Hand-over note, visit to an integrator of glazing cells

They need a five-axis column robot that sprays glaze and water-based paint on sanitaryware and large pots. Sprayers now do this by hand, standing in the mist. Each robot goes into a different customer's booth, beside a turntable that the integrator supplies. It has to be set down, levelled, connected and taught on site. They expect 30 a year.

**Spraying**
- Nozzle 700 to 1,200 mm from the column's centre line, over a 120° sector, 850 to 1,750 mm above the floor.
- Anywhere in that field, the gun turns 45° to either side of straight outward, and tilts from 60° down to 30° up.
- Path speed 600 mm/s. Paths repeat within 4 mm.
- Gun with fittings: 1.2 kg.
- Glaze settles, so at least 0.5 l/min must keep circulating at 0.2 Pa s. The booth gives glaze at 3 bar and air at 6 bar.
- Two shifts a day in abrasive mist, with rinsing; 10 to 40 °C.

**Site**
- Floor space 750 x 750 mm, with no more than 250 mm ahead of the column's centre line, where ware trolleys pass.
- Clear height 2,600 mm. Behind the column, nothing may swing further out than 1,300 mm.
- Mass up to 250 kg. Floors are up to 20 mm out of level across the base.
- The integrator's cabinet stands outside the booth and holds the amplifiers for the large motors. It has 400 V three-phase, 2.4 kW at rated load, and 24 V at 5 A.

**Teaching and safety**
- The sprayer leads the gun by hand through the job, at 250 mm/s at most, with an enabling device and a stop at the hand.
- Nothing may sink when the power fails.
- ISO 10218-1 applies.

---

**What the spray field asks of five axes**

I start at the nozzle. It stands 115 mm ahead of the pitch axis and 108 mm to the side of the yaw axis. With the gun tilted 30° up at 850 mm, the pitch axis is at 792 mm. Tilted 60° down at 1,750 mm, it is at 1,850 mm. That needs 1,058 mm of lift, and I take 1,200. The same exercise in plan moves the yaw axis from about 520 to 1,230 mm, and I take 900 mm of reach. The spare stroke lets the integrator choose where the turntable stands.

The arm runs 138 mm beside the column. At 700 mm radius the nozzle can therefore lie 25° off the arm's direction. A 120° sector then needs 85° of swivel to one side, so I make the swivel ±90°. Yaw and pitch also get ±90°.

The arm could telescope or slide through its carriage. A telescope needs a second set of guides and a second drive stage in the mist. A single 1,500 mm arm sweeps 1,126 mm behind the axis when drawn back, and the site allows 1,300. I let it slide.

**Keeping a long arm light and straight**

The arm is a 30 x 60 mm slotted 6063 profile. At full reach the wrist and gun, about 4.5 kg, hang 1,217 mm beyond the front rollers. With a second moment of about 2.6 x 10⁵ mm⁴ the arm sags F L³/3EI = 1.5 mm there, plus about 0.6 mm from its own weight and from its bending between the rollers. That sag repeats, so teaching absorbs it.

A steel rail along the arm would add weight and lie bare in the glaze. Instead, four acetal rollers run in the arm's own slots, on sealed 608 bearings, with felt wipers round them. Eccentric pins set the play. The overhang is about 65 N m over a roller spacing of 244 mm, which puts some 270 N on the upper rear roller and, with the arm's weight, about 350 N on the lower front one.

A steel pinion, module 2 with 28 teeth, drives an acetal rack that runs dry, since grease would hold grit. The motor gives 1.27 N m x 8 / 0.028 m = 363 N, about 345 N after losses. Accelerating 9 kg at 10 m/s² takes 90 N. The amplifier is held to 300 N, and 450 N at peak, to spare the acetal.

**A column that carries its own drive**

The column is a 135 mm square 6063 profile with three slots a face. Size 20 rails lie on its two side faces, with one block each. The face toward the arm stays free for the lift belt: one strand runs outside, the other inside the hollow core.

Carriage, arm and wrist weigh about 19 kg, or 190 N. A counterweight would double the moving mass and take the core from belt and cables, so I leave it out. A 750 W motor with a 10:1 right-angle reducer turns a 40-tooth pulley, 200 mm a turn. It gives 2.39 x 10 / 0.0318 = 750 N, about 690 N after losses. Weight plus an acceleration of 10 m/s² asks for 380 N. The brake holds 750 N.

At full reach the overhang puts about 80 N m on the two rail blocks. It comes from the 12 mm carriage plate through two wedges, and dowels take the shear.

**Turning it all without play**

A toothed slewing ring would need open grease beside the spray. I use two 32010 taper roller bearings, back to back, round a fixed hollow spindle. One hard case is the reach drive stalling at 450 N with the arm 2,048 mm high. That puts 450 x 1.63 + 80, about 810 N m, on the bearings. Their effective centres are about 45 mm apart, so each sees 18 kN, well inside its static rating of about 88 kN.

The moment of inertia at full reach is about 10.5 kg m², and 60°/s in 0.2 s takes 55 N m. A 400 W motor, a 64:1 reducer and a 24 to 60 tooth belt give 1.27 x 64 x 2.5 = 203 N m, about 170 N m after losses. The amplifier is held to 65 N m, with 100 N m at peak, because 100 N m already pulls the belt with 1,310 N.

The same stall makes 920 N m at the floor, plus 80 N m of overhang. The 35 mm steel base plate is set back to clear the trolleys, and the robot's weight resists forward tipping with only about 2,060 N x 0.2 m = 410 N m. The feet must therefore be anchored, at about 0.55 kN on each rear foot in this case.

**Two equal wrist modules**

Each has a 24 V, 50 W motor with brake and a 50:1 reducer, good for 5.2 N m. The gun, holder and grip are out of balance by at most 1.7 N m. The brake holds 5 N m. Yawed toward the arm's far side, the holder would meet the wrist bracket, so the controller narrows the pitch there, at worst to 75° down and 35° up.

**Making thirty a year**

No piece justifies a mould or a die. Most plates and the sheet pieces are laser-cut, and bent where needed. Hubs, shafts and rollers are turned, and the roller blocks and wrist brackets are milled. Grip, clips, guard and hoods are printed in PA12, which gives hollow shapes without tooling. Column and arm are sawn from profile.

The column's socket is welded from 6 mm plates on a 10 mm disc. Welding distorts, so I make it 3 mm wider than the column and fill the gap with shims, which also set the column plumb. Motors, reducers, rails, belts, bearings, cable chain, valve and gun are bought.

**Cables inside, fluids outside**

One connector on the base takes everything electrical. The swivel's own leads leave through the pedestal wall. The rest rise through the 38 mm bore of the spindle, twist in a free length above it, and go on inside the column, parted from the belt by a folded duct. The carriage is fed by a hanging loop and the arm by a chain. Air and glaze come down to the carriage from the booth, so no fluid line runs inside the column. They run through the chain and in open clips to the gun.

**Building it and getting back in**

Base, pedestal, bearing plate and hub go up first. The column is dressed on trestles with rails, belt and carriage, then stood on the hub with its lift brake set. The arm slides in next, followed by reach drive, wrist, grip and gun. Cables are laid in as the work proceeds.

A roller comes out with the arm in place. The lift belt is open-ended, but its clamp opens only once arm and carriage plate are off. The swivel belt is endless round the spindle, so changing it means taking off column and hub. That buys a belt without a joint, but the integrator has yet to say whether the downtime suits him.

**Check against the brief**

- Field: met. The wrist axis travels 439 to 1,339 mm out and 753 to 1,953 mm up; 520 to 1,230 and 792 to 1,850 are needed.
- Turn and tilt: met. Yaw needs up to 70° of its 90°, and pitch keeps at least 75° down and 35° up.
- Speed: met. At 700 mm radius, with the gun turned 45° and held parallel, the wrist axis is only about 520 mm out, and 60°/s would move it at about 550 mm/s. The controller therefore allows the swivel 70°/s while the wrist axis is less than 600 mm out, which gives about 635 mm/s in that corner with the motor at 1,870 of its 3,000 rpm. From 750 mm outward 60°/s is enough for the 600 mm/s.
- Repeatability of 4 mm: to be tested. The rack has 0.3 mm of tooth play, and belts, reducers and arm add to it. Left free, the acetal rack would also grow by 3 mm from 10 to 40 °C. The sum at the nozzle has to be worked out before release.
- Payload of 1.2 kg: met. It asks for at most 1.7 of the pitch axis's 5 N m.
- Circulation: to be tested. At 0.5 l/min, 2.6 m of 8 mm bore in and 6 mm bore back lose 0.4 + 1.4 = 1.8 bar of the 3. The gun's passages come on top; if they take more than the 1.2 bar left, the return hose must go up to 8 mm bore.
- Mist, rinsing, two shifts and 10 to 40 °C: to be tested. Rack, rollers and the steel rails are the pieces to watch. Rinsing will rust the bare rails, so they must be coated or covered, which isn't in the model yet.
- Floor space: met, 660 x 660 mm of 750 x 750 over the foot pads and 180 mm of 250 ahead.
- Height: met, 2,284 mm of 2,600 with the carriage up. Swing behind: met, 1,126 mm of 1,300.
- Mass: met, about 210 kg of 250 by estimate.
- Levelling: met. The M16 feet stand 55 mm above the plate, which leaves ample thread for the 20 mm.
- 400 V supply: met. 1,550 W at 80 % efficiency plus 89 W at 24 V is about 2.0 kW of 2.4.
- 24 V: met at rated load with 3.7 A. With both wrist motors at peak it reaches 5.0 A, which leaves no margin. That stays open: the wrist's peak current must be cut, or the integrator asked for more than 5 A.
- Hand teaching: trigger, enabling switch and stop are on the grip, and the controller holds 250 mm/s. The effort of leading the swivel through 160:1 is to be tested; if it is too great, a force sensor in the grip must steer the drives.
- Power failure: met. All five axes have spring brakes. The lift's holds 750 N against 190 N, and the pitch's 5 N m against 1.7.
- ISO 10218-1: to be tested, by assessment of the robot with its controller.

Two more weak spots remain. The screws in the rail blocks engage only about 5 mm, because the blocks' threads are 6 mm deep. The 80 N m pulls each loaded screw with about 0.6 kN, and the tightening torque must be settled with the rails' maker. The wrist's angle sensors are absolute within one motor turn only, so the controller must store the count of turns.

design.py (build123d, millimetres) builds the pieces and their assembly, and ends with product, the parts list, where each made piece names the folder of its shop programs. Its other words: bodies: what moves as one, the first standing still; joins: how the copies of a body hold; joints: a tree, each at 0 in the pose drawn; stops: copies that meet at the end of a range; loops: pins that close a linkage; couples: gears, screws, belts and cables; cables: drawn only; order: each copy with the way it comes from, and how far; show: about six seconds of the product at work; yearly: how many are made in a year; spec: the ratings, loads, sizes and flows of such a product; drives: what moves each axis; tools: tool points with their payload. Part 1 of 5:

FILE: design.py
"""A five-axis column robot that sprays glaze and paint (swivel, lift, reach, yaw, pitch).

The origin is on the floor under the swivel axis; the arm points along +x and lies on the +y side of the column.
The controller's cabinet and the work turntable stand on their own and are no part of it.
"""

import math
from collections import namedtuple
from functools import cache

from build123d import *


UP, DOWN, FRONT, REAR, FAR, NEAR = (0, 0, 1), (0, 0, -1), (1, 0, 0), (-1, 0, 0), (0, 1, 0), (0, -1, 0)
RAISED, SUNK = (Align.CENTER, Align.CENTER, Align.MIN), (Align.CENTER, Align.CENTER, Align.MAX)

# Metric screws: ISO 261 pitches, ISO 273 clearance holes, ISO 4762, ISO 7380 and ISO 10642 heads
PITCH = {3: 0.5, 4: 0.7, 5: 0.8, 6: 1, 8: 1.25, 10: 1.5, 12: 1.75, 16: 2}
CLEAR = {3: 3.4, 4: 4.5, 5: 5.5, 6: 6.6, 8: 9, 10: 11}
CORE = {3: 2.5, 4: 3.3, 5: 4.2, 6: 5, 8: 6.8, 10: 8.5}
CAP_HEAD = {3: 5.5, 4: 7, 5: 8.5, 6: 10, 8: 13}
COUNTERBORE = {3: 6.5, 4: 8, 5: 9.5, 6: 11}
BUTTON_HEAD = {3: 5.7, 4: 7.6, 5: 9.5, 6: 10.5, 8: 14}
HEX_KEY = {3: 2.5, 4: 3, 5: 4, 6: 5, 8: 6, 10: 8}
SUNK_HEAD = 2.24
KEY_RISE = {3: 1.4, 5: 2.3}  # DIN 6885: depth of the keyway in a hub
BEARINGS = {"608": (8, 22, 7), "6002": (15, 32, 9), "6805": (25, 37, 7)}
SLIP = 0.02  # off a shaft that slides into its seat
PRESS, PRESS_CUP, PRESS_ACETAL = 0.012, 0.06, 0.08  # off the seat of a ball bearing (M7), of a taper roller cup, and of a bearing in acetal
TIGHT = 0.01  # on a shaft that a bearing is pressed onto (k5)
SQUEEZE = 0.3  # by which rubber is larger than its seat
LEAD = 0.5  # lead-in chamfers
DOWEL_D, DOWEL_L = 6, 24  # ISO 2338 m6, in reamed holes
DOWEL_SLOT = 8  # of two dowels, the second enters a slot of its own width that points at the first, so their distance may scatter


def ring_of(radius, count, first=0.0, z=0.0):
    """Points evenly spaced on a circle."""
    turns = [math.radians(first + 360 * k / count) for k in range(count)]
    return [(radius * math.cos(a), radius * math.sin(a), z) for a in turns]


def corners_of(half_x, half_y, z=0.0):
    return [(sx * half_x, sy * half_y, z) for sx in (1, -1) for sy in (1, -1)]


def level(points, z):
    return [(p[0], p[1], z) for p in points]


# Base
BASE_L, BASE_W, BASE_T, BASE_R, BASE_X, BASE_Z = 650, 640, 35, 50, -150, 75
BASE_EDGE = 1.5  # chamfer on the flame-cut edges, which stray by 1
FOOT_PITCH, FOOT_D, FOOT_T, FOOT_H = 540, 120, 20, 165
ANCHOR_D, ANCHOR_R = 13, 40
RING_D, RING_BORE, RING_H, RING_Z = 325, 150, 45, BASE_Z + BASE_T
RING_BOLTS = ring_of(105, 4) + ring_of(145, 4)
PLUG_ANGLE, PLUG_FLAT, PLUG_WALL, CHANNEL_W, CHANNEL_H = 120, 150, 8, 84, 40  # connector and cable channel
PLUG_HOLES, PLUG_WINDOW = corners_of(51.5, 16), (82, 35, 4.5)  # size 16B bulkhead housing
PLUG_ROOM = (100, 150, 10)  # in the base plate: room for the plug's hood and levers, where wash water runs off
BASE_COVER_D, BASE_COVER_T, BASE_COVER_SCREWS, DRAIN_D = 190, 2, ring_of(85, 4, 45), 8  # under the plate, with a drain
BASE_EARTH, EARTH_WASHER, EARTH_LUG_T, EARTH_LUG_L, EARTH_LUG_D = (-15, 50, 0), (4.3, 15, 1.2), 1, 18, 5.5
PLATE_T = 10
PEDESTAL_Z, PEDESTAL_H = RING_Z + RING_H + PLATE_T, 205
BRACKET, BRACKET_W, BRACKET_T, BRACKET_HOLES, BRACKET_SLOT, BRACKET_FILLET = 85, 43, 7, (25, 62), 13, 6.5

# Column extrusion, 135 x 135 with 10 mm slots
COLUMN, SLOT_PITCH, COLUMN_VOID, SLOT_LIP = 135, 45, 60, 4
FACE = COLUMN / 2
SLOTS = (-SLOT_PITCH, 0, SLOT_PITCH)
CORNER_CORES = corners_of(SLOT_PITCH, SLOT_PITCH)
CORES = [(x, y, 0) for x in SLOTS for y in SLOTS if x or y]
SLOT_10 = [(5, 0), (5, -SLOT_LIP), (10, -SLOT_LIP), (10, -10), (6, -14)]
SIDE_VOID = [(12.5, 64.5), (12.5, 56.5), (7, 51), (7, 41), (2, 37), (2, 33), (30.5, 33), (38, 40.5), (38, 51), (32.5, 56.5), (32.5, 64.5)]
BAR_10, SOCKET_BAR = (18, 6), (15, 8)  # flat bars that lie in a 10 mm slot
BUSH_D, BUSH_Y, PEDESTAL_BUSH_Z, COLUMN_BUSH_Z = 22, -SLOT_PITCH / 2, 290, (1440, 1510)  # cable outlets

# Swivel
DECK_Z, DECK_D, TONGUE_W, TONGUE_X = PEDESTAL_Z + PEDESTAL_H, 220, 129, -284
DECK_TOP = DECK_Z + PLATE_T
SPINDLE_D, SPINDLE_BORE, SPINDLE_H, SPINDLE_PILOT = 50, 38, 82, 56
SPINDLE_FLANGE_D, SPINDLE_FLANGE_T, SPINDLE_SHOULDER, SEAL_LAND_D = 150, 8, 18, 60
TAPER_D, TAPER_W, TAPER_GAP = 80, 20, 10  # 32010 bearings, back to back
LOCKNUT_Z = SPINDLE_SHOULDER + 2 * TAPER_W + TAPER_GAP
LOCKNUT_PITCH, LOCKNUT_H, RELIEF_D, RELIEF_Z = 1.5, 13, 47.6, (LOCKNUT_Z - 4, LOCKNUT_Z - 1)  # M50 x 1.5 for a KMK 10 locknut
SHIELD_T = 0.3  # sealing disc over the upper bearing
HUB_Z, HUB_D, HUB_H, HUB_NECK_D, HUB_NECK_H, HUB_PILOT = 390, 225, 62, 110, 28, 96
HUB_BOLTS = [p for first in (-12, 12) for p in ring_of(103, 4, first)]
PULLEY_BOLTS = ring_of(64, 6)
STOP_R, STOP_PIN_D, STOP_PIN_L, STOP_PIN_DEPTH, STOP_PIN_PRESS, SWITCH_ANGLE = 97, 16, 50, 26, 0.04, 65  # stop pin and reference switch
SWIVEL_STOP, SWIVEL_STOP_R, STOP_ANGLE, SWIVEL_STOP_SCREWS, SWIVEL_BUFFER_Z = (30, 20, 30), 95.5, 108, [(8, 0, 0), (22, 0, 0)], 20  # met at 92 degrees
SWIVEL_X, SWIVEL_TEETH, SWIVEL_PINION_TEETH, SWIVEL_RATIO, TENSION_SLOT = -228, 60, 24, 64, 6
NUT_PLATE, NUT_PLATE_T, NUT_PLATE_BORE = 94, 8, 50  # the draw screw pulls it back to tension the belt, and is tightened once the gearmotor's screws have clamped it
DRAW_PLATE, DRAW_PLATE_T, DRAW_SCREW_Z, DRAW_PLATE_SCREWS = (44, 20), 5, PLATE_T + NUT_PLATE_T / 2, (-14, 14)  # on the tongue's end
COVER_X, COVER_W, COVER_Z, COVER_T, COVER_CUT = (-297, -110), 132, (370, 462), 1.5, 18
COVER_SCREWS_X = (-250, -130)

# HTD belts to ISO 13050: pitch, back and pitch line above the pulley's rim, and the radius, depth and tip radius of its grooves
Belt = namedtuple("Belt", "pitch back line groove depth tip")
HTD_5M, HTD_8M, BELT_W = Belt(5, 1.74, 0.57, 1.55, 2.2, 0.45), Belt(8, 2.2, 0.69, 2.7, 3.6, 0.8), 25

# Servo gearmotors: frame 80
SERVO, SERVO_CUT, SERVO_L, LIFT_SERVO_L = 80, 8, 130, 217
STACK_L, BRAKE_L, LIFT_STACK_L, LIFT_BRAKE_L = 24, 26, 48, 42  # of the 400 W and the 750 W motor
SWIVEL_REDUCER_L, REACH_REDUCER_L, FLANGE, FLANGE_T, FLANGE_PILOT, OUTPUT_D = 60, 95, 92, 10, 62, 16
FLANGE_HOLES = corners_of(40, 40)
SWIVEL_SHAFT, REACH_SHAFT, WASHER_D, WASHER_T = (19, 29, 25), (13, 14.5, 12), 21, 2  # shoulder, seat and key of each output shaft
SERVO_PLUG_X, SERVO_PLUG_OUT, SERVO_PLUG_BACK, SERVO_PLUG_L = 19, 60, 22, 50

# Socket
TABLE_Z, TABLE_D, DISC_BORE = HUB_Z + HUB_H, 245, HUB_PILOT + 0.1
COLUMN_Z, COLUMN_TOP = TABLE_Z + PLATE_T, 2185
SHIM_T = 1.5  # the welded socket is 3 wider than the column; shims of 0.5 to 2.5 are chosen to fill it and set the column plumb
SOCKET_T, SOCKET_IN, SOCKET_RIB, SOCKET_CUT = 6, FACE + SHIM_T, 96, 12
SOCKET_OUT = SOCKET_IN + SOCKET_T
SOCKET_H, SOCKET_LOW_H, SOCKET_STEP_Y, SOCKET_ROWS = 323, 240, 8, (79, 242, 302)
SOCKET_FAR_Z, TWIN_PITCH = 130, BRACKET_HOLES[1] - BRACKET_HOLES[0]
LUG_Z, LUG_T, LUG_L, LUG_W, TENSION_X = 583, 15, 30, 30, 92

# Lift
LIFT_Y, LIFT_Z, LIFT_TEETH, LIFT_RATIO, LIFT_X, LIFT_SHAFT_D, LIFT_PULLEY_W = 50, 2235, 40, 10, -111, 15, 30
IDLER_Z, IDLER_W, IDLER_FLANGE_D, IDLER_POCKET, AXLE_HOLE_D, EYE_D, EYE_L = 640, 32, 70, (38, 90), 25, 24, 28
IDLER_FLANGE_T, IDLER_POCKET_R, SPACER_BORE, SPACER_D = 2, 8.5, LIFT_SHAFT_D + 0.2, 19
HEAD_T, CHEEK_X, CHEEK_R, CHEEK_BORE, KEY_WAY_D = 5, 20, 38, 36, 8
CHEEK_T, CHEEK_FACES, HEAD_NOTCH_Y = 6, (70, 62), -32  # the cheeks are faced to HEAD_T under gearbox and housing after welding
PRELOAD_SPRING, SHAFT_PLAY = (26.5, 31.5, 1.5), 1.5  # behind the lift shaft's floating bearing, and the room at the shaft's other end
HEAD_TOP = COLUMN_TOP + HEAD_T
POST, POST_WALL, POST_Y, POST_H, POST_BUSH_Z = 40, 3, -6, 89, 2255
RELIEF_HOLE_D, RELIEF_WAYS = 30, [(-3.5, 4, 8), (4.5, 4, 6)]  # the grommet that carries the lift motor's two cables
DUCT_T, DUCT_Y, DUCT_Z, DUCT_SCREW_Y, DUCT_SCREW_Z, CLINCH = 2, (9.5, 27), (570, COLUMN_TOP - 5), 20.5, (900, 2050), (5.4, 7.9)  # it parts belt and idler from the cables
GEARBOX_BOLTS, HOUSING_BOLTS, HOUSING_D, HOUSING_L, HOUSING_SINK = ring_of(26, 4, 45), ring_of(23.5, 4), 60, 18, 7
RAIL_Z, RAIL_L, RAIL_H, RAIL_PITCH, RAIL_Y = 706, 1450, 17.5, 60, SLOT_PITCH  # size 20 profile rail
RAIL_HOLES = [35 + RAIL_PITCH * k for k in range(24)]
BLOCK_L, BLOCK_W, BLOCK_H, BLOCK_HOLES = 77, 44, 30, (16, 18)
BLOCK_THREAD = 6  # depth of the four M5 in an HGH20CA block
OVERTRAVEL = 2  # lift and reach meet their buffers so far beyond the controller's limits
LIFT_RANGE = (-547 - OVERTRAVEL, 653 + OVERTRAVEL)
BUFFER_W, BUFFER_H, BUFFER_X, STOP_L, STOP_W, STOP_T = 36, 28, 36, 60, 40, 18  # the lift's cellular buffers take 35 J each
DAMPER_D, DAMPER_H = 21, 18  # the dampers of swivel and reach take 10 J at each stroke of 9, and 16 J once

# Carriage; heights are measured from the arm's centre line
ARM_Y, ARM_Z = 138, 1395
CARRIAGE_Y, CARRIAGE_T, CARRIAGE_H = 88, 12, 124
CARRIAGE_FACE = CARRIAGE_Y + CARRIAGE_T
BLOCK_SHIM_T = 1  # chosen from 0.5 to 1.5 to suit the column's width
WEDGE_X, WEDGE_Y, WEDGE_TIP, WEDGE_ROOT, WEDGE_BOLTS, WEDGE_SEAT = FACE + BLOCK_H + BLOCK_SHIM_T, 22, 10, 31, (-22, 0, 22), 6
WEDGE_DOWEL_X, WEDGE_DOWEL_Z, DOWEL_DEPTH = 119, 52, DOWEL_L - CARRIAGE_T + 2  # two dowels in each wedge carry the arm's overhang
CLAMP_W, CLAMP_H, CLAMP_T, PAD_T, CLAMP_BOLTS = 108, 84, 12, 5, corners_of(20, 35.5)  # a key reaches its screws above and below the arm
PAD_SCREWS, CLAMP_DOWELS = [(s * 30, 0, 0) for s in (1, -1)], [(s * 45, 0, 0) for s in (1, -1)]  # the pad closes on the belt's ends before the carriage goes on
GUIDE_X, GUIDE_L, GUIDE_W, GUIDE_Z, GUIDE_BOLTS, GUIDE_BOLT_Z = 122, 50, 61, (32, 70), (-15, 15), 50
ROLLER_D, ROLLER_W, ROLLER_RIB_D, ROLLER_RIB_W, ECCENTRIC = 32, 26, 37, 8.1, 0.4
ROLLER_PLUG_T, WIPER_T, WIPER_RIM = 4, 2.5, 4  # plugs over the upper rollers, and felt wipers round all four
PIN_HEAD_D, PIN_HEAD_L, PIN_TIP_D, PIN_TIP_L, PIN_SLOT, ROLLER_SPACER = 11, 10, 6, 10, 1.5, (8.2, 12)
REACH_X, REACH_RATIO, MODULE, PINION_TEETH, PINION_W, BACKLASH = -190, 8, 2, 28, 21, 0.15
GUARD_R, GUARD_T, GUARD_GAP, GUARD_FOOT, GUARD_HOLES = 32, 3, 1.5, (62, 24, 5), [(s * 25, 0, -40) for s in (1, -1)]  # round the pinion
LIFT_SWITCH, REACH_SWITCH_X = (SLOT_PITCH, 0, 85), 76  # the lift's switch sees the upper stop block over the last 15
SADDLE_X, SADDLE_Z, COLUMN_SADDLE_Z, SADDLE_LEVELS, SADDLE_GRIP = -122, -112, 1370, (0, 18, 30, 38), 0.4  # cable saddles in three layers
SADDLE_WAYS = [(x, out, d) for out, row in zip(SADDLE_LEVELS[1:], ({-10: 7, 0: 8, 10: 6}, {-10: 6, 10: 3.5})) for x, d in row.items()]  # place and diameter of each cable
BOX, BOX_WALL, BOX_X, BOX_Z, LID_T = (98, 64, 58), 3, -45, 73, 4  # junction box
BOX_SCREWS, LID_SCREWS = [(x, -22, BOX_WALL) for x in (-22, 0, 22)], corners_of(43, 26)
BOX_INPUTS, BOX_SUPPLY = [(-BOX[0] / 2, y, z) for z in (25, 47) for y in (-12, 12)], (BOX[0] / 2, 14, 40)  # reach switch, valve, wrist bus and lift switch; the bus from the base
IO_BOARD, IO_BOARD_HOLES, IO_BOARD_Z, BOARD_T = (76, 44), corners_of(33.5, 17.5), 10, 1.6
BOX_PLUG_X, SUPPLY_PLUG_X = (-26, -26, -16, -16), 20  # where the sockets' leads are plugged into the board
SHEET_T, SHELF_X, SHELF_Y = 4, (-84, 8), 240
VALVE_AT, VALVE, VALVE_HOLES, VALVE_PORTS, SHELF_EARTH = (-28, 122), (60, 28, 20), ((-25, -8), (25, 8)), (-12, 8), (-10, 184)
UNION_X, UNION_Y, UNION_THREAD, UNION_BRACKET, UNION_BRACKET_T, UNION_SCREWS = -20, (222, 196), 14, (26, 57, 100), 3, (212, 226)  # glaze in and back

# Arm extrusion, 30 x 60 with 8 mm slots
ARM_W, ARM_H, ARM_L, ARM_TAIL, ARM_SLOT_Z, ARM_LIP = 30, 60, 1500, -693, 15, 2.2
ARM_NOSE = ARM_TAIL + ARM_L
SLOT_8 = [(4.1, 0), (4.1, -ARM_LIP), (8, -ARM_LIP), (8, -5), (4, -9)]
ARM_VOID = [(13, 5), (9.2, 5), (5.2, 9)]
BAR_8 = (13, 4)  # flat bar that lies in an 8 mm slot
ARM_INLET_X, ARM_OUTLET_X, ARM_WINDOW = -110, 745, (46, 10)  # cable windows
RACK_L, RACK_W, RACK_PITCH_Z, RACK_BACK_Z = 940, 16, 6, 26
RACK_HOLES, FLAG_X = [-631 + 100 * k for k in range(9)], 19
REACH_Z = RACK_PITCH_Z - MODULE * PINION_TEETH / 2
REACH_RANGE = (-418 - OVERTRAVEL, 482 + OVERTRAVEL)
ARM_STOP, ARM_STOP_SCREW, ARM_STOP_DOWEL, ARM_DOWEL, BUMPER_Z = (40, 22, 24), 18, 32, (8, 32, 20), 13  # each stop is dowelled 20 deep into the arm's core
ARM_EARTH_X = -105
HOSE_CLIP, HOSE_CLIP_X, HOSE_OUT = (14, 9.5, (-27, 23)), (30, 290, 550), 7  # the hoses lie in open clips on the arm's far face
GLAZE_HOSE, RETURN_HOSE, AIR_HOSE = 10, 8, 10  # outside; each has a wall of 1
HOSE_WAYS = {"glaze": (3, GLAZE_HOSE), "return": (-8, RETURN_HOSE), "air": (-19, AIR_HOSE)}  # height in the clips, and diameter

# Cable chain
LINK, LINK_W, LINK_H, LINK_BEND, LINKS, CHAIN_UPPER = 35, 70, 23, 29, 31, 14.3
CHAIN_START, CHAIN_Y, END_HOLES = (-88, 1520), 198, [(28, -15), (28, 15)]
CHAIN_WAYS = {"air": (-22.8, AIR_HOSE), "earth": (-10.2, 3.5), "bus": (-5.5, 5), "grip": (0.5, 6), "return": (8, RETURN_HOSE), "glaze": (22.8, GLAZE_HOSE)}  # lanes and diameters
CABLE_CLAMP = (10, 57.5, LINK_H / 2 - 3)  # at each end of the chain
FOOT_W, FOOT_HOLES = 44, (-12, 12)
TRAY_X, TRAY_Z, TRAY_T, TRAY_LEGS, TRAY_HOLES = (-670, -240), -28.5, 2, (78, 21), (-640, -455, -270)  # it carries the chain's lower run

# Wrist
WRIST_X, YAW_Z, PITCH_Y, PITCH_Z, WRIST_T, WRIST_W, WRIST_TOP = 857, 1362, 169, 1300, 8, 62, 1425
ANGLE_LEG = 80  # both wrist brackets are cut from angle 80 x 80 x 8
CAN, CAN_CUT, CAN_FLUTE, CAN_L, CAN_BORE, CAN_PILOT, CAN_BOLTS = 60, 9, 5.5, 114, 50, 48, corners_of(21, 21)
CAP_T, CAP_D, CAP_H, CAP_BOLTS, CAP_TAB = 4, 54, 7, corners_of(22, 22), (18, 40)
WRIST_HUB_D, WRIST_HUB_OUT, WRIST_HUB_BOLTS, WRIST_SHAFT_D, WRIST_RATIO = 28, 12, ring_of(10, 4, 45), 10, 50
PILOT_DEPTH, HUB_WAY_D, WRIST_STOP_R, WRIST_STOP_D, WRIST_STOP_L, STOP_ARC_W = 2.5, 32, 19, 6, 14, 9  # a pin in an arc stops each wrist axis at 94 degrees
WRIST_SEAL_D, WRIST_BEARING_Z, MOUNT_Z, MOUNT_T, MOUNT_BOLTS = 40, 7, 21, 12, ring_of(17.5, 4, 45)
GEAR_D, GEAR_L, MOTOR_L, WRIST_BRAKE_D, WRIST_BRAKE_L = 42, 33, 21, 30, 11
DRIVER_D, DRIVER_GAP, DRIVER_HOLES = 48, 4, ring_of(18, 4)[:3]
CLIP_D, CLIP_Z, HUB_RELIEF_D, HUB_RELIEF_Z = 23.9, (MOUNT_Z, MOUNT_Z + 1.3), 13, 8  # groove to DIN 471, and room for the broach
CLIP_BACK, CLIP_LUG, CLIP_T, CLIP_ROOM_D, MOUNT_SINK = 3, 4.4, 1.2, 34, 6.5  # the circlip's lugs turn 0.6 inside the mount and 1.3 under the screws' heads
PHASE_PADS = [(13.1 + k * 4.6 / math.sqrt(2), 13.1 - k * 4.6 / math.sqrt(2)) for k in (1, 0, -1)]  # the motor's leads on the board
BRAKE_PADS, DRIVER_PLUGS = [(-1.8, 11.5), (1.8, 11.5)], [(-7.4, -16.5), (7.4, -16.5)]  # the brake's leads, and the mouths of the bus plugs
GEAR_Z = MOUNT_Z + MOUNT_T
DRIVER_Z = GEAR_Z + GEAR_L + MOTOR_L + WRIST_BRAKE_L + DRIVER_GAP
HOOD_Z, HOOD_STEP_Z, HOOD_W, HOOD_T, HOOD_SCREWS, HOOD_SOCKETS = 72, 98, 36, 15.5, [(-14.5, 91), (14.5, 91)], (-9, 9)
WIRE_Z, WIRE_HOLE = 105.5, (12, 9)
GASKET_T, GASKET_SQUEEZED = 1, 0.8  # under the hood
PANEL_T, PANEL_PLAY, SOCKET_THREAD, HOOD_SOCKET_Z = 3, 0.3, 6, 8  # sockets and buttons are held by nuts behind a printed wall
HOLDER_X, HOLDER_Y, HOLDER_BOSS_D, GUN, GUN_W = (-27, 88), (26, 56), 48, 50, 42  # measured from the pitch module's face
GUN_Y, NOZZLE_X, ROD_X, GUN_PIN_X, GUN_ROD_D, GUN_PIN_D = HOLDER_Y[1] + GUN_W / 2, 115, 60, 78, 12, 6
GRIP_Y, GRIP_HEAD, GRIP_L, GRIP_SECTION, GRIP_RAKE, GRIP_SCREWS, GRIP_LID_T = 69, (54, 76, 28), 133, (48, 24), 12, [(-20, 39), (20, 39)], 2


# ---------------------------------------------------------------- features


def at(origin, axis=UP, x_dir=None):
    """A place whose own z points along axis."""
    return Location(Plane(origin, x_dir=x_dir, z_dir=axis))


def block(xs, ys, zs, mode=Mode.ADD):
    with Locations((sum(xs) / 2, sum(ys) / 2, sum(zs) / 2)):
        Box(abs(xs[1] - xs[0]), abs(ys[1] - ys[0]), abs(zs[1] - zs[0]), mode=mode)


def boss(points, out, d, height):
    with Locations(*[at(p, out) for p in points]):
        Cylinder(d / 2, height, align=RAISED)


def drill(points, out, d, depth):
    """Holes from points on the face that looks toward out."""
    with Locations(*[at(p, out) for p in points]):
        Cylinder(d / 2, depth, align=SUNK, mode=Mode.SUBTRACT)


def tap(points, out, m, depth):
    """Blind tapped holes, drilled three pitches deeper than the thread."""
    drill(points, out, m, depth)
    drill(points, out, CORE[m], depth + 3 * PITCH[m])


def counterbore(points, out, m, depth, sink):
    drill(points, out, CLEAR[m], depth)
    drill(points, out, COUNTERBORE[m], sink)


def countersink(points, out, m, depth):
    drill(points, out, CLEAR[m], depth)
    rim = SUNK_HEAD * m / 2
    with Locations(*[at(p, out) for p in points]):
        Cone(1, rim, rim - 1, align=SUNK, mode=Mode.SUBTRACT)


def outline(corners, plane=Plane.XY):
    """A face through corners (u, v); a third number chamfers that corner."""
    points = []
    for before, corner, after in zip(corners[-1:] + corners[:-1], corners, corners[1:] + corners[:1]):
        here = Vector(*corner[:2])
        points += [here + (Vector(*p[:2]) - here).normalized() * corner[2] for p in (before, after)] if len(corner) > 2 else [here]
    return plane * Face(Wire.make_polygon(points))


def turned(*corners, mode=Mode.ADD):
    """A body of revolution about z through corners (radius, z)."""
    revolve(outline(list(corners), Plane.XZ), Axis.Z, mode=mode)


def octagon(size, cut, plane=Plane.XY):
    half = size / 2
    return outline([(half, half, cut), (-half, half, cut), (-half, -half, cut), (half, -half, cut)], plane)


def slotted(plane, points, length, width, depth):
    """Slots along the plane's x, cut down from it."""
    with BuildSketch(plane) as slots:
        with Locations(*[p[:2] for p in points]):
            SlotOverall(length, width)
    extrude(slots.sketch, -depth, mode=Mode.SUBTRACT)


def angle_section(t, legs, plane):
    """Sheet bent square at a radius of one thickness; the outer corner is the plane's origin."""
    with BuildSketch(plane) as section:
        Polygon((0, 0), (legs[0], 0), (legs[0], t), (t, t), (t, legs[1]), (0, legs[1]), align=None)
        fillet([v for v in section.vertices() if max(v.X, v.Y) < t / 2], 2 * t)
        fillet([v for v in section.vertices() if abs(v.X - t) + abs(v.Y - t) < 1e-6], t)
    return section.sketch


def keyway(d, width, zs):
    """DIN 6885 keyway in a bore along z, toward +x."""
    block((0, d / 2 + KEY_RISE[width]), (-width / 2, width / 2), zs, Mode.SUBTRACT)


def pulley_radius(teeth, belt):
    return teeth * belt.pitch / math.tau - belt.line


@cache
def pulley_section(teeth, belt):
    """Round grooves, which flare into the rim by the radii of the teeth's tips."""
    r = pulley_radius(teeth, belt)
    groove, tip, apart = Vector(r - belt.depth + belt.groove, 0), r - belt.tip, belt.groove + belt.tip
    turn = math.degrees(math.acos((groove.X**2 + tip**2 - apart**2) / (2 * groove.X * tip)))
    flank, rim = groove + (Vector(tip, 0).rotate(Axis.Z, turn) - groove) * (belt.groove / apart), Vector(r, 0).rotate(Axis.Z, turn)
    other = lambda p: Vector(p.X, -p.Y)
    with BuildSketch() as section:
        with BuildLine():
            for k in range(teeth):
                a, b, root, c, d, following = (p.rotate(Axis.Z, 360 * k / teeth) for p in (other(rim), other(flank), Vector(r - belt.depth, 0), flank, rim, other(rim).rotate(Axis.Z, 360 / teeth)))
                RadiusArc(a, b, -belt.tip)
                ThreePointArc(b, root, c)
                RadiusArc(c, d, -belt.tip)
                RadiusArc(d, following, -r)
        make_face()
    return section.sketch


def t_slot(half):
    return half + [(-u, v) for u, v in reversed(half)]


# ---------------------------------------------------------------- standard parts


def hex_socket(top, across, depth):
    with BuildSketch(Plane.XY.offset(top)) as socket:
        RegularPolygon(across / 2, 6, major_radius=False)
    extrude(socket.sketch, -depth, mode=Mode.SUBTRACT)


@cache
def make_cap_screw(m, length):
    with BuildPart() as screw:
        turned((0, -length), (m / 2, -length, 0.1 * m), (m / 2, 0), (CAP_HEAD[m] / 2, 0), (CAP_HEAD[m] / 2, m, 0.1 * m), (0, m))
        hex_socket(m, HEX_KEY[m], 0.55 * m)
    return screw.part


@cache
def make_button_screw(m, length):
    rim = BUTTON_HEAD[m] / 2
    with BuildPart() as screw:
        turned((0, -length), (m / 2, -length, 0.1 * m), (m / 2, 0), (rim, 0), (rim, 0.08 * m), (0.85 * rim, 0.25 * m), (0.42 * rim, 0.55 * m), (0, 0.55 * m))
        hex_socket(0.55 * m, 0.6 * m, 0.35 * m)
    return screw.part


@cache
def make_sunk_screw(m, length):
    rim = SUNK_HEAD * m / 2
    with BuildPart() as screw:
        turned((0, -length), (m / 2, -length, 0.1 * m), (m / 2, m / 2 - rim), (rim, 0), (0, 0))
        hex_socket(0, 0.6 * m, 0.44 * m)
    return screw.part


@cache
def make_set_screw(m, length):
    with BuildPart() as screw:
        turned((0, -length), (m / 2, -length, 0.12 * m), (m / 2, 0), (0, 0))
        hex_socket(0, m / 2, m / 2)
    return screw.part


@cache
def make_nut(m, across, height):
    with BuildPart() as nut:
        with BuildSketch():
            RegularPolygon(across / 2, 6, major_radius=False)
            Circle(m / 2, mode=Mode.SUBTRACT)
        extrude(amount=height)
    return nut.part


@cache
def make_sleeve(bore, d, length):
    """Spacer tubes, shims and washers."""
    with BuildPart() as sleeve:
        turned((bore / 2, 0), (d / 2, 0), (d / 2, length), (bore / 2, length))
    return sleeve.part


def ball_track(size, play):
    """Where a sealed bearing's rings meet; its balls are drawn as a ridge of the outer ring in the inner one's raceway."""
    bore, d, width = BEARINGS[size]
    land, race = bore / 2 + 0.16 * (d - bore) + play, bore / 2 + 0.11 * (d - bore) + play
    return [(land, 0), (land, 0.35 * width + play), (race, 0.4 * width + play), (race, 0.6 * width - play), (land, 0.65 * width - play), (land, width)]


@cache
def make_inner_ring(size):
    bore, _, width = BEARINGS[size]
    with BuildPart() as ring:
        turned(*ball_track(size, 0), (bore / 2, width, 0.3), (bore / 2, 0, 0.3))
    return ring.part


@cache
def make_outer_ring(size):
    _, d, width = BEARINGS[size]
    with BuildPart() as ring:
        turned(*ball_track(size, 0.05), (d / 2, width, 0.3), (d / 2, 0, 0.3))
    return ring.part


@cache
def make_lip_seal(shaft, d):
    a, b = shaft / 2, (d + SQUEEZE) / 2
    with BuildPart() as seal:
        turned((a + 0.8, 0), (b, 0, LEAD), (b, 7), (b - 1.5, 7), (b - 1.5, 1.5), (a + 2.2, 1.5), (a + 2.2, 6), (a + 0.6, 6), (a - 0.2, 4.5), (a + 0.8, 2.5))
    return seal.part


@cache
def make_key(width, length):
    """DIN 6885 A key: its length along z, its height along x from the keyseat's floor."""
    with BuildPart() as key:
        with BuildSketch(Plane.YZ):
            SlotOverall(length, width, rotation=90)
        extrude(amount=width)
    return key.part


@cache
def make_buffer():
    """A block of cellular polyurethane with a stud."""
    with BuildPart() as buffer:
        with BuildSketch():
            RectangleRounded(STOP_T, BUFFER_W, 2)
        extrude(amount=BUFFER_H)
        turned((0, -10), (2.5, -10, LEAD), (2.5, 0), (0, 0))
    return buffer.part


@cache
def make_damper():
    r = DAMPER_D / 2
    with BuildPart() as damper:
        turned((0, -10), (2.5, -10, LEAD), (2.5, 0), (r - 2.5, 0), (r, 0.3 * DAMPER_H), (r, 0.7 * DAMPER_H), (r - 2.5, DAMPER_H), (4.5, DAMPER_H), (4.5, 6), (0, 6))
    return damper.part


@cache
def make_dowel(d, length):
    with BuildPart() as dowel:
        turned((0, 0), (d / 2, 0, 0.1 * d), (d / 2, length, 0.1 * d), (0, length))
    return dowel.part


@cache
def make_clinch_nut():
    shank, body = CLINCH
    with BuildPart() as nut:
        turned((2, -0.9), (shank / 2, -0.9), (shank / 2, 0), (body / 2, 0), (body / 2, 2), (2, 2))
    return nut.part


@cache
def make_earth_lug():
    """Ring terminal; its barrel points along x."""
    with BuildPart() as lug:
        boss([(0, 0, 0)], UP, 9, EARTH_LUG_T)
        block((0, 9), (-2, 2), (0, EARTH_LUG_T))
        boss([(8, 0, EARTH_LUG_D / 2 + 0.1)], FRONT, EARTH_LUG_D, EARTH_LUG_L - 8)
        drill([(0, 0, 0)], DOWN, EARTH_WASHER[0], EARTH_LUG_T)
    return lug.part


@cache
def make_spring_pin():
    """Drawn as it sits in its hole; it is 0.5 larger when free."""
    r = WRIST_STOP_D / 2 + 0.02
    with BuildPart() as pin:
        turned((r - 1.2, 0), (r, 0, LEAD), (r, WRIST_STOP_L, LEAD), (r - 1.2, WRIST_STOP_L))
        block((0, r), (-0.3, 0.3), (0, WRIST_STOP_L), Mode.SUBTRACT)
    return pin.part


@cache
def make_switch():
    """Inductive switch M8 x 1: its face at z = 0, its lead at z = 32."""
    with BuildPart() as switch:
        turned((0, 0), (4, 0, 0.3), (4, 28), (3, 28), (2.5, 32), (0, 32))
    return switch.part


M8_PLUG_L, M12_PLUG_L = 24, 42


@cache
def make_connector():
    """M8 panel socket with its keyed push-pull plug, for cable of up to 5.5."""
    with BuildPart() as plug:
        turned((2.5, -SOCKET_THREAD), (4, -SOCKET_THREAD), (4, 0), (5, 0), (5, 2.5), (4, 2.5), (4, 6), (5, 6), (5, 12), (4.4, 12), (4.4, 19), (3.5, M8_PLUG_L), (0, M8_PLUG_L), (0, 0), (2.5, 0))
    return plug.part


@cache
def make_large_connector():
    """M12 panel socket with its keyed plug screwed on, for cable of 6 to 8."""
    with BuildPart() as plug:
        turned((0, -SOCKET_THREAD), (6, -SOCKET_THREAD), (6, 0), (8, 0), (8, 3), (6, 3), (6, 7), (7.5, 7), (7.5, 19), (7, 19), (7, 34), (5.5, M12_PLUG_L), (0, M12_PLUG_L))
    return plug.part


@cache
def make_bush(length):
    bore, r, rim = BUSH_D / 2 - 2, (BUSH_D + SQUEEZE) / 2, BUSH_D / 2 + 2.5
    with BuildPart() as bush:
        turned((bore, -length), (r, -length, LEAD), (r, 0), (rim, 0), (rim, 1.5, LEAD), (bore, 1.5, 0.8))
    return bush.part


def make_relief_grommet():
    r = (RELIEF_HOLE_D + SQUEEZE) / 2
    with BuildPart() as grommet:
        turned((0, -1), (r - 1, -1), (r, 0), (r, HEAD_T), (r + 1.3, HEAD_T), (r + 1.3, HEAD_T + 2), (r - 2, HEAD_T + 12), (0, HEAD_T + 12))
        for x, y, d in RELIEF_WAYS:
            drill([(x, y, -1)], DOWN, d - SADDLE_GRIP, HEAD_T + 13)
    return grommet.part


@cache
def make_grommet():
    length, width = ARM_WINDOW
    with BuildPart() as grommet:
        for more, amount in ((SQUEEZE, -2), (2, 1)):
            with BuildSketch():
                SlotOverall(length + more, width + more)
                SlotOverall(length - 2, width - 2, mode=Mode.SUBTRACT)
            extrude(amount=amount)
    return grommet.part


@cache
def make_slot_bar(size, length, holes, m):
    """Flat bar along x, tapped at holes; the face that bears on the slot's lips is z = 0."""
    with BuildPart() as bar:
        block(length, (-size[0] / 2, size[0] / 2), (-size[1], 0))
        drill([(x, 0, 0) for x in holes], UP, m, size[1])
    return bar.part


def make_twin_nut():
    return make_slot_bar(BAR_10, (-29, 29), (-TWIN_PITCH / 2, TWIN_PITCH / 2), 8)


def make_slot_nut(size, m=5):
    return make_slot_bar(size, (-9, 9), (0,), m)


def make_socket_bar():
    return make_slot_bar(SOCKET_BAR, (SOCKET_ROWS[0] - 15, SOCKET_ROWS[-1] + 15), SOCKET_ROWS, 8)


def make_rail_bar():
    return make_slot_bar(BAR_10, (RAIL_HOLES[0] - 15, RAIL_HOLES[-1] + 15), tuple(RAIL_HOLES), 5)


def make_rack_bar():
    return make_slot_bar(BAR_8, (RACK_HOLES[0] - 15, RACK_HOLES[-1] + 15), tuple(RACK_HOLES), 5)


# ---------------------------------------------------------------- servo gearmotors


@cache
def make_motor_case(length):
    """The flange is z = 0 and the body lies below it; the power and encoder plugs stand on the -y side."""
    plugs = [(s * SERVO_PLUG_X, -SERVO / 2, SERVO_PLUG_BACK - length) for s in (1, -1)]
    with BuildPart() as case:
        extrude(octagon(SERVO, SERVO_CUT), length, dir=DOWN)
        for turn in range(45, 360, 90):
            relief = Plane.XZ.rotated((0, 0, turn))
            extrude(outline([(41, -12), (41, -24), (53, -52), (53, -12)], relief), 14, both=True, mode=Mode.SUBTRACT)
        boss(ring_of(46, 4, 45, -12), DOWN, 8.5, 5)
        boss(plugs, NEAR, 22, SERVO_PLUG_OUT - SERVO / 2)
        boss([(x, -SERVO_PLUG_OUT, z - 13) for x, _, z in plugs], UP, 24, 40)
        boss([(x, -SERVO_PLUG_OUT, z + 27) for x, _, z in plugs], UP, 19, SERVO_PLUG_L - 27)
        turned((0, 0), (9.55, 0), (9.55, -12), (34, -12), (34, 44 - length), (7.55, 44 - length), (7.55, 34 - length), (30, 34 - length), (30, 4 - length), (0, 4 - length), mode=Mode.SUBTRACT)
    return case.part


@cache
def make_stator(stack):
    end = -24 - stack
    with BuildPart() as stator:
        turned((20.5, -24), (23, -24), (23, -14, 2), (32, -14, 2), (32, -24), (34, -24), (34, end), (32, end), (32, end - 10, 2), (23, end - 10, 2), (23, end), (20.5, end))
    return stator.part


@cache
def make_rotor(length, stack, reach, sun):
    """Shaft and magnets; the first gear of the reducer ends reach above the flange."""
    with BuildPart() as rotor:
        turned((0, 14 - length), (4, 14 - length), (4, 35 - length), (7.5, 35 - length), (7.5, -24 - stack), (20, -24 - stack), (20, -24), (9.5, -24), (9.5, reach - 18), (sun / 2, reach - 18), (sun / 2, reach), (0, reach))
    return rotor.part


def make_encoder():
    return make_sleeve(8.2, 44, 20)


def make_brake(length):
    return make_sleeve(15.2, 68, length)


@cache
def make_reducer(length, m):
    """Planetary housing: its mounting face is z = 0 and the body lies below it."""
    with BuildPart() as housing:
        extrude(octagon(FLANGE, 3), FLANGE_T, dir=DOWN)
        extrude(octagon(SERVO, SERVO_CUT), length, dir=DOWN)
        boss([(0, 0, 0)], UP, FLANGE_PILOT, 3)
        drill(FLANGE_HOLES, UP, CLEAR[m], FLANGE_T)
        turned((0, 3), (10.05, 3), (10.05, -18), (33, -18), (33, 6 - length), (12, 6 - length), (12, -length), (0, -length), mode=Mode.SUBTRACT)
    return housing.part


@cache
def make_carrier(shoulder, seat, key):
    """Planet carrier and output shaft, with a keyed seat beyond its shoulder."""
    with BuildPart() as carrier:
        turned((0, -28), (29, -28), (29, -18.05), (10, -18.05), (10, shoulder), (OUTPUT_D / 2, shoulder), (OUTPUT_D / 2, shoulder + seat, LEAD), (0, shoulder + seat))
        boss(ring_of(18.7, 3, z=-28), DOWN, 27, 16)
        with Locations((OUTPUT_D / 2 - 3, 0, shoulder + seat / 2)):
            add(make_key(5, key), mode=Mode.SUBTRACT)
        drill([(0, 0, shoulder + seat)], UP, 5, 14)
    return carrier.part


GEARBOX_FACE, GEARBOX_INPUT, ADAPTER_L = -CHEEK_X - HEAD_T - LIFT_X, 95, 35


def make_angle_reducer():
    """Right-angle housing: output along +z, input from -y, about the point where the two axes cross."""
    with BuildPart() as housing:
        Box(60, 60, 60)
        chamfer(housing.edges(), 4)
        turned((0, 28), (28, 28), (28, 56), (34, 56, 2), (34, GEARBOX_FACE), (CHEEK_BORE / 2, GEARBOX_FACE), (CHEEK_BORE / 2, GEARBOX_FACE + 3), (0, GEARBOX_FACE + 3))
        extrude(octagon(56, 8, Plane.XZ.offset(28)), GEARBOX_INPUT - ADAPTER_L - 28, dir=NEAR)
        turned((0, -24), (24, -24), (24, 24), (12.55, 24), (12.55, GEARBOX_FACE + 3), (0, GEARBOX_FACE + 3), mode=Mode.SUBTRACT)
        drill([(0, -GEARBOX_INPUT, 0)], NEAR, 30, GEARBOX_INPUT)
        drill(level(GEARBOX_BOLTS, GEARBOX_FACE), UP, 5, 10)
    return housing.part


def make_motor_adapter():
    """A flange on a bell, with a seam between them and a screw at each corner."""
    with BuildPart() as adapter:
        extrude(octagon(88, 5), 12, dir=UP)
        extrude(octagon(86.5, 4.6, Plane.XY.offset(12)), 0.8, dir=UP)
        extrude(octagon(88, 5, Plane.XY.offset(12.8)), ADAPTER_L - 12.8, dir=UP)
        screws = ring_of(54.6, 4, 45)
        boss(screws, DOWN, CAP_HEAD[4], 2)
        drill(level(screws, -2), DOWN, HEX_KEY[4], 2)
        drill([(0, 0, 0)], DOWN, 30, ADAPTER_L)
    return adapter.part


def make_hollow_output():
    nose, floor = -LIFT_PULLEY_W / 2 - LIFT_X, 41
    with BuildPart() as output:
        turned((0, -23.95), (8, -23.95), (8, 11), (17, 11), (22, 16), (22, 23.95), (12.5, 23.95), (12.5, nose), (LIFT_SHAFT_D / 2, nose, LEAD), (LIFT_SHAFT_D / 2, floor), (0, floor))
        keyway(LIFT_SHAFT_D, 5, (floor, nose))
    return output.part


def flanged_pulley(teeth, belt, width, d, t):
    extrude(pulley_section(teeth, belt), width)
    boss([(0, 0, 0), (0, 0, width - t)], UP, d, t)


@cache
def make_stock_pulley(teeth, belt, bore, width):
    """Flanged HTD pulley with a keyed bore."""
    with BuildPart() as pulley:
        flanged_pulley(teeth, belt, width, 2 * pulley_radius(teeth, belt) + 7, 1.5)
        turned((0, 0), (bore / 2 + LEAD, 0), (bore / 2, LEAD), (bore / 2, width - LEAD), (bore / 2 + LEAD, width), (0, width), mode=Mode.SUBTRACT)
        keyway(bore, 5, (0, width))
    return pulley.part


@cache
def make_belt(section, teeth, other_teeth, centres):
    """The belt's back round pulleys at the origin and centres along x; its teeth are left off."""
    r1, r2 = pulley_radius(teeth, section), pulley_radius(other_teeth, section)
    lean = math.asin((r1 - r2) / centres)
    with BuildPart() as belt:
        with BuildSketch():
            for more, mode in ((section.back, Mode.ADD), (0, Mode.SUBTRACT)):
                a, b = r1 + more, r2 + more
                ax, ay, bx, by = a * math.sin(lean), a * math.cos(lean), centres + b * math.sin(lean), b * math.cos(lean)
                with BuildLine():
                    ThreePointArc((ax, ay), (-a, 0), (ax, -ay))
                    Line((ax, -ay), (bx, -by))
                    ThreePointArc((bx, -by), (centres + b, 0), (bx, by))
                    Line((bx, by), (ax, ay))
                make_face(mode=mode)
        extrude(amount=BELT_W / 2, both=True)
    return belt.part


# ---------------------------------------------------------------- base and pedestal

FEET = [(BASE_X + x, y, 0) for x, y, _ in corners_of(FOOT_PITCH / 2, FOOT_PITCH / 2)]
PLUG_PLACE = Rot(0, 0, PLUG_ANGLE) * at((PLUG_FLAT, 0, RING_H / 2), FRONT, FAR)
# Each bracket turns its web toward the pedestal's corner.
BRACKET_PLACES = [Rot(0, 0, turn) * place for turn in range(0, 360, 90) for place in (Pos(FACE, SLOT_PITCH, 0), at((FACE, -SLOT_PITCH, 0), FRONT, UP))]
BRACKET_FEET = [Rot(0, 0, turn) * Pos(FACE + u, y, 0) for turn in range(0, 360, 90) for y in (SLOT_PITCH, -SLOT_PITCH) for u in BRACKET_HOLES]


def make_base_plate():
    with BuildPart() as plate:
        with BuildSketch():
            with Locations((BASE_X, 0)):
                RectangleRounded(BASE_L, BASE_W, BASE_R)
            Circle(RING_BORE / 2, mode=Mode.SUBTRACT)
            with PolarLocations(PLUG_FLAT + 2 + PLUG_ROOM[0] / 2, 1, PLUG_ANGLE):
                RectangleRounded(*PLUG_ROOM, mode=Mode.SUBTRACT)
        extrude(amount=BASE_T)
        chamfer(plate.edges().filter_by(Plane.XY), BASE_EDGE)
        drill(level(FEET, BASE_T), UP, 16, BASE_T)
        tap(level(RING_BOLTS, BASE_T), UP, 10, 20)
        tap(BASE_COVER_SCREWS, DOWN, 5, 10)
    return plate.part


def make_base_cover():
    with BuildPart() as cover:
        boss([(0, 0, 0)], UP, BASE_COVER_D, BASE_COVER_T)
        drill(BASE_COVER_SCREWS, DOWN, CLEAR[5], BASE_COVER_T)
        drill([(0, 0, 0)], DOWN, DRAIN_D, BASE_COVER_T)
    return cover.part


@cache
def make_foot():
    with BuildPart() as foot:
        turned((0, 0), (FOOT_D / 2, 0, 2), (FOOT_D / 2, FOOT_T, 2), (8, FOOT_T), (8, FOOT_H, 1.5), (0, FOOT_H))
        hex_socket(FOOT_H, 8, 8)
        drill([(ANCHOR_R, 0, 0)], DOWN, ANCHOR_D, FOOT_T)
    return foot.part


def plug_flat(height):
    with Locations(Rot(0, 0, PLUG_ANGLE)):
        block((PLUG_FLAT, RING_D), (-RING_D, RING_D), (0, height), Mode.SUBTRACT)


def cable_channel():
    """From the ring's bore to the wall that carries the connector."""
    return Rot(0, 0, PLUG_ANGLE) * Pos(PLUG_FLAT - PLUG_WALL, 0) * RectangleRounded(PLUG_FLAT - 55, CHANNEL_W, 8.5, align=(Align.MAX, Align.CENTER))


def make_spacer_ring():
    """The connector's gasket lies on a closed face all round its window; the ring is laid in sealant."""
    channel = Pos(0, 0, RING_H) * cable_channel()
    with BuildPart() as ring:
        turned((RING_BORE / 2, 0), (RING_D / 2, 0), (RING_D / 2, RING_H), (RING_BORE / 2, RING_H))
        drill(level(RING_BOLTS, RING_H), UP, CLEAR[10], RING_H)
        plug_flat(RING_H)
        extrude(channel, CHANNEL_H, dir=DOWN, mode=Mode.SUBTRACT)
        with BuildSketch(Plane(PLUG_PLACE)):
            RectangleRounded(*PLUG_WINDOW)
        extrude(amount=-2 * PLUG_WALL, mode=Mode.SUBTRACT)
        with Locations(PLUG_PLACE):
            tap(PLUG_HOLES, UP, 4, 10)
    return ring.part


def make_base_connector():
    with BuildPart() as housing:
        with BuildSketch():
            RectangleRounded(113, 43, 4)
        extrude(amount=4)
        with BuildSketch():
            RectangleRounded(93, 41, 5)
        extrude(amount=27)
        block((-43, 43), (-17, 17), (14, 27), Mode.SUBTRACT)
        block((-39, 39), (-16, 16), (-15, 0))
        for end in (1, -1):  # locking levers
            block((end * 58, end * 64), (-28, 28), (14, 26))
            for side in (1, -1):
                block((end * 22, end * 58), (side * 20.5, side * 28), (14, 26))
        boss([(x, y, 14) for x in range(-30, 31, 12) for y in (-8, 0, 8)], UP, 2.5, 9)
        drill(level(PLUG_HOLES, 4), UP, CLEAR[4], 4)
    return housing.part


def make_pedestal_plate():
    with BuildPart() as plate:
        boss([(0, 0, 0)], UP, RING_D, PLATE_T)
        plug_flat(PLATE_T)
        drill([(0, 0, PLATE_T)], UP, SPINDLE_PILOT, PLATE_T)
        countersink(level(RING_BOLTS, PLATE_T), UP, 10, PLATE_T)
        countersink(CORNER_CORES, DOWN, 8, PLATE_T)
        drill([tuple(p.position) for p in BRACKET_FEET], DOWN, 8, PLATE_T)
        drill([BASE_EARTH], DOWN, 4, PLATE_T)
    return plate.part


@cache
def column_section():
    with BuildSketch() as section:
        RectangleRounded(COLUMN, COLUMN, 3)
        RectangleRounded(COLUMN_VOID, COLUMN_VOID, 3, mode=Mode.SUBTRACT)
        with Locations(*CORES):
            Circle(CORE[8] / 2, mode=Mode.SUBTRACT)
        with PolarLocations(0, 4):
            with Locations(*[(x, FACE) for x in SLOTS]):
                Polygon(*t_slot(SLOT_10), align=None, mode=Mode.SUBTRACT)
            Polygon(*SIDE_VOID, align=None, mode=Mode.SUBTRACT)
            Polygon(*[(-x, y) for x, y in reversed(SIDE_VOID)], align=None, mode=Mode.SUBTRACT)
            with Locations((FACE - 6.5, FACE - 6.5)):
                Rectangle(7, 7, mode=Mode.SUBTRACT)
    return section.sketch


WALL_TO_VOID = FACE - COLUMN_VOID / 2 + 3


def make_pedestal():
    z = PEDESTAL_BUSH_Z - PEDESTAL_Z
    with BuildPart() as pedestal:
        extrude(column_section(), PEDESTAL_H)
        drill(CORNER_CORES, DOWN, 8, 24)
        drill(level(CORES, PEDESTAL_H), UP, 8, 24)
        drill([(-FACE, BUSH_Y, z)], REAR, BUSH_D, WALL_TO_VOID)
        drill([(-BUSH_Y, FACE, z)], FAR, BUSH_D, WALL_TO_VOID)
    return pedestal.part


@cache
def make_corner_bracket():
    half = BRACKET_W / 2
    with BuildPart() as bracket:
        block((0, BRACKET), (-half, half), (0, BRACKET_T))
        block((0, BRACKET_T), (-half, half), (0, BRACKET))
        with BuildSketch(Plane.XZ.offset(-half)):
            with BuildLine():
                Polyline((BRACKET_T, BRACKET), (0, BRACKET), (0, 0), (BRACKET, 0), (BRACKET, BRACKET_T))
                RadiusArc((BRACKET, BRACKET_T), (BRACKET_T, BRACKET), BRACKET_T - BRACKET)
            make_face()
        extrude(amount=BRACKET_T)
        fillet([e for e in bracket.edges().filter_by(Axis.Y) if abs(e.center().X - BRACKET_T) + abs(e.center().Z - BRACKET_T) < 1e-6], BRACKET_FILLET)
        for leg in (Plane((0, 0, 0), FRONT, DOWN), Plane((0, 0, 0), UP, REAR)):
            slotted(leg, [(u, 0) for u in BRACKET_HOLES], BRACKET_SLOT, CLEAR[8], BRACKET_T)
    return bracket.part


# ---------------------------------------------------------------- swivel

SWIVEL_STOPS = [Rot(0, 0, s * STOP_ANGLE) * at((SWIVEL_STOP_R, 0, 0), UP, (0, s, 0)) for s in (1, -1)]

SWIVEL_SWITCH = ring_of(STOP_R, 1, SWITCH_ANGLE)


def make_bearing_plate():
    with BuildPart() as plate:
        with BuildSketch() as shape:
            Circle(DECK_D / 2)
            Rectangle(-TONGUE_X, TONGUE_W, align=(Align.MAX, Align.CENTER))
            fillet(shape.vertices().group_by(Axis.X)[0], 6)
            Circle(SPINDLE_PILOT / 2 + 0.15, mode=Mode.SUBTRACT)
        extrude(amount=PLATE_T)
        top = Plane((SWIVEL_X, 0, PLATE_T))
        slotted(top, [(0, 0)], FLANGE_PILOT + 0.4 + TENSION_SLOT, FLANGE_PILOT + 0.4, PLATE_T)
        slotted(top, FLANGE_HOLES, 7.5 + TENSION_SLOT, 7.5, PLATE_T)
        drill(CORES, DOWN, CLEAR[8], PLATE_T)
        with Locations(*SWIVEL_STOPS):
            drill(SWIVEL_STOP_SCREWS, DOWN, CLEAR[6], PLATE_T)
        drill(SWIVEL_SWITCH, DOWN, 8, PLATE_T)
        for side in (1, -1):
            tap([(x, side * TONGUE_W / 2, PLATE_T / 2) for x in COVER_SCREWS_X], (0, side, 0), 4, 9)
        tap([(TONGUE_X, y, PLATE_T / 2) for y in DRAW_PLATE_SCREWS], REAR, 5, 9)
    return plate.part


def make_nut_plate():
    with BuildPart() as plate:
        with BuildSketch():
            RectangleRounded(NUT_PLATE, NUT_PLATE, 5)
            Circle(NUT_PLATE_BORE / 2, mode=Mode.SUBTRACT)
        extrude(amount=NUT_PLATE_T)
        drill(FLANGE_HOLES, DOWN, 6, NUT_PLATE_T)
        tap([(-NUT_PLATE / 2, 0, NUT_PLATE_T / 2)], REAR, 5, 16)
    return plate.part


DRAW_PLATE_HOLES = [(y, PLATE_T / 2, DRAW_PLATE_T) for y in DRAW_PLATE_SCREWS] + [(0, DRAW_SCREW_Z, DRAW_PLATE_T)]


def make_draw_plate():
    """x across the tongue's end, y up from its underside."""
    with BuildPart() as plate:
        with BuildSketch():
            RectangleRounded(*DRAW_PLATE, 2, align=(Align.CENTER, Align.MIN))
        extrude(amount=DRAW_PLATE_T)
        drill(DRAW_PLATE_HOLES, UP, CLEAR[5], DRAW_PLATE_T)
    return plate.part


def make_spindle():
    r, bore, flange, land, pilot = SPINDLE_D / 2, SPINDLE_BORE / 2, SPINDLE_FLANGE_D / 2, SEAL_LAND_D / 2, SPINDLE_PILOT / 2
    low, high = RELIEF_Z
    with BuildPart() as spindle:
        turned((bore, -5, 1), (pilot, -5, 1), (pilot, 0), (flange, 0, LEAD), (flange, SPINDLE_FLANGE_T, LEAD), (land, SPINDLE_FLANGE_T), (land, SPINDLE_SHOULDER, 1),
               (r, SPINDLE_SHOULDER), (r, low), (RELIEF_D / 2, low), (RELIEF_D / 2, high), (r, high), (r, SPINDLE_H, 1), (bore, SPINDLE_H, 1))
        countersink(level(CORES, SPINDLE_FLANGE_T), UP, 8, SPINDLE_FLANGE_T)
    return spindle.part


@cache
def make_taper_cone():
    with BuildPart() as cone:
        turned((25, 0, LEAD), (31.5, 0), (31.5, 3), (37.2, 5.5), (33.9, 18), (29, 18), (29, TAPER_W), (25, TAPER_W, LEAD))
    return cone.part


@cache
def make_taper_cup():
    with BuildPart() as cup:
        turned((37.5, 4.5), (TAPER_D / 2, 4.5), (TAPER_D / 2, TAPER_W, LEAD), (33.4, TAPER_W))
    return cup.part


def make_bearing_shield():
    """Clamped on the cone; its rim runs on the cup's face."""
    bore, t = SPINDLE_D / 2 + 0.05, SHIELD_T
    with BuildPart() as shield:
        turned((bore, 0), (35, 0), (38.6, -4.45), (39, -4.45), (35.15, t), (bore, t))
    return shield.part


def make_locknut():
    with BuildPart() as nut:
        turned((SPINDLE_D / 2, 0), (30.5, 0), (35, 2.5), (35, LOCKNUT_H), (SPINDLE_D / 2, LOCKNUT_H))
        with PolarLocations(0, 4):
            block((32.5, 36), (-3, 3), (0, LOCKNUT_H), Mode.SUBTRACT)
    return nut.part


HUB_RIB_Z = DECK_TOP + SPINDLE_SHOULDER + TAPER_W - HUB_Z
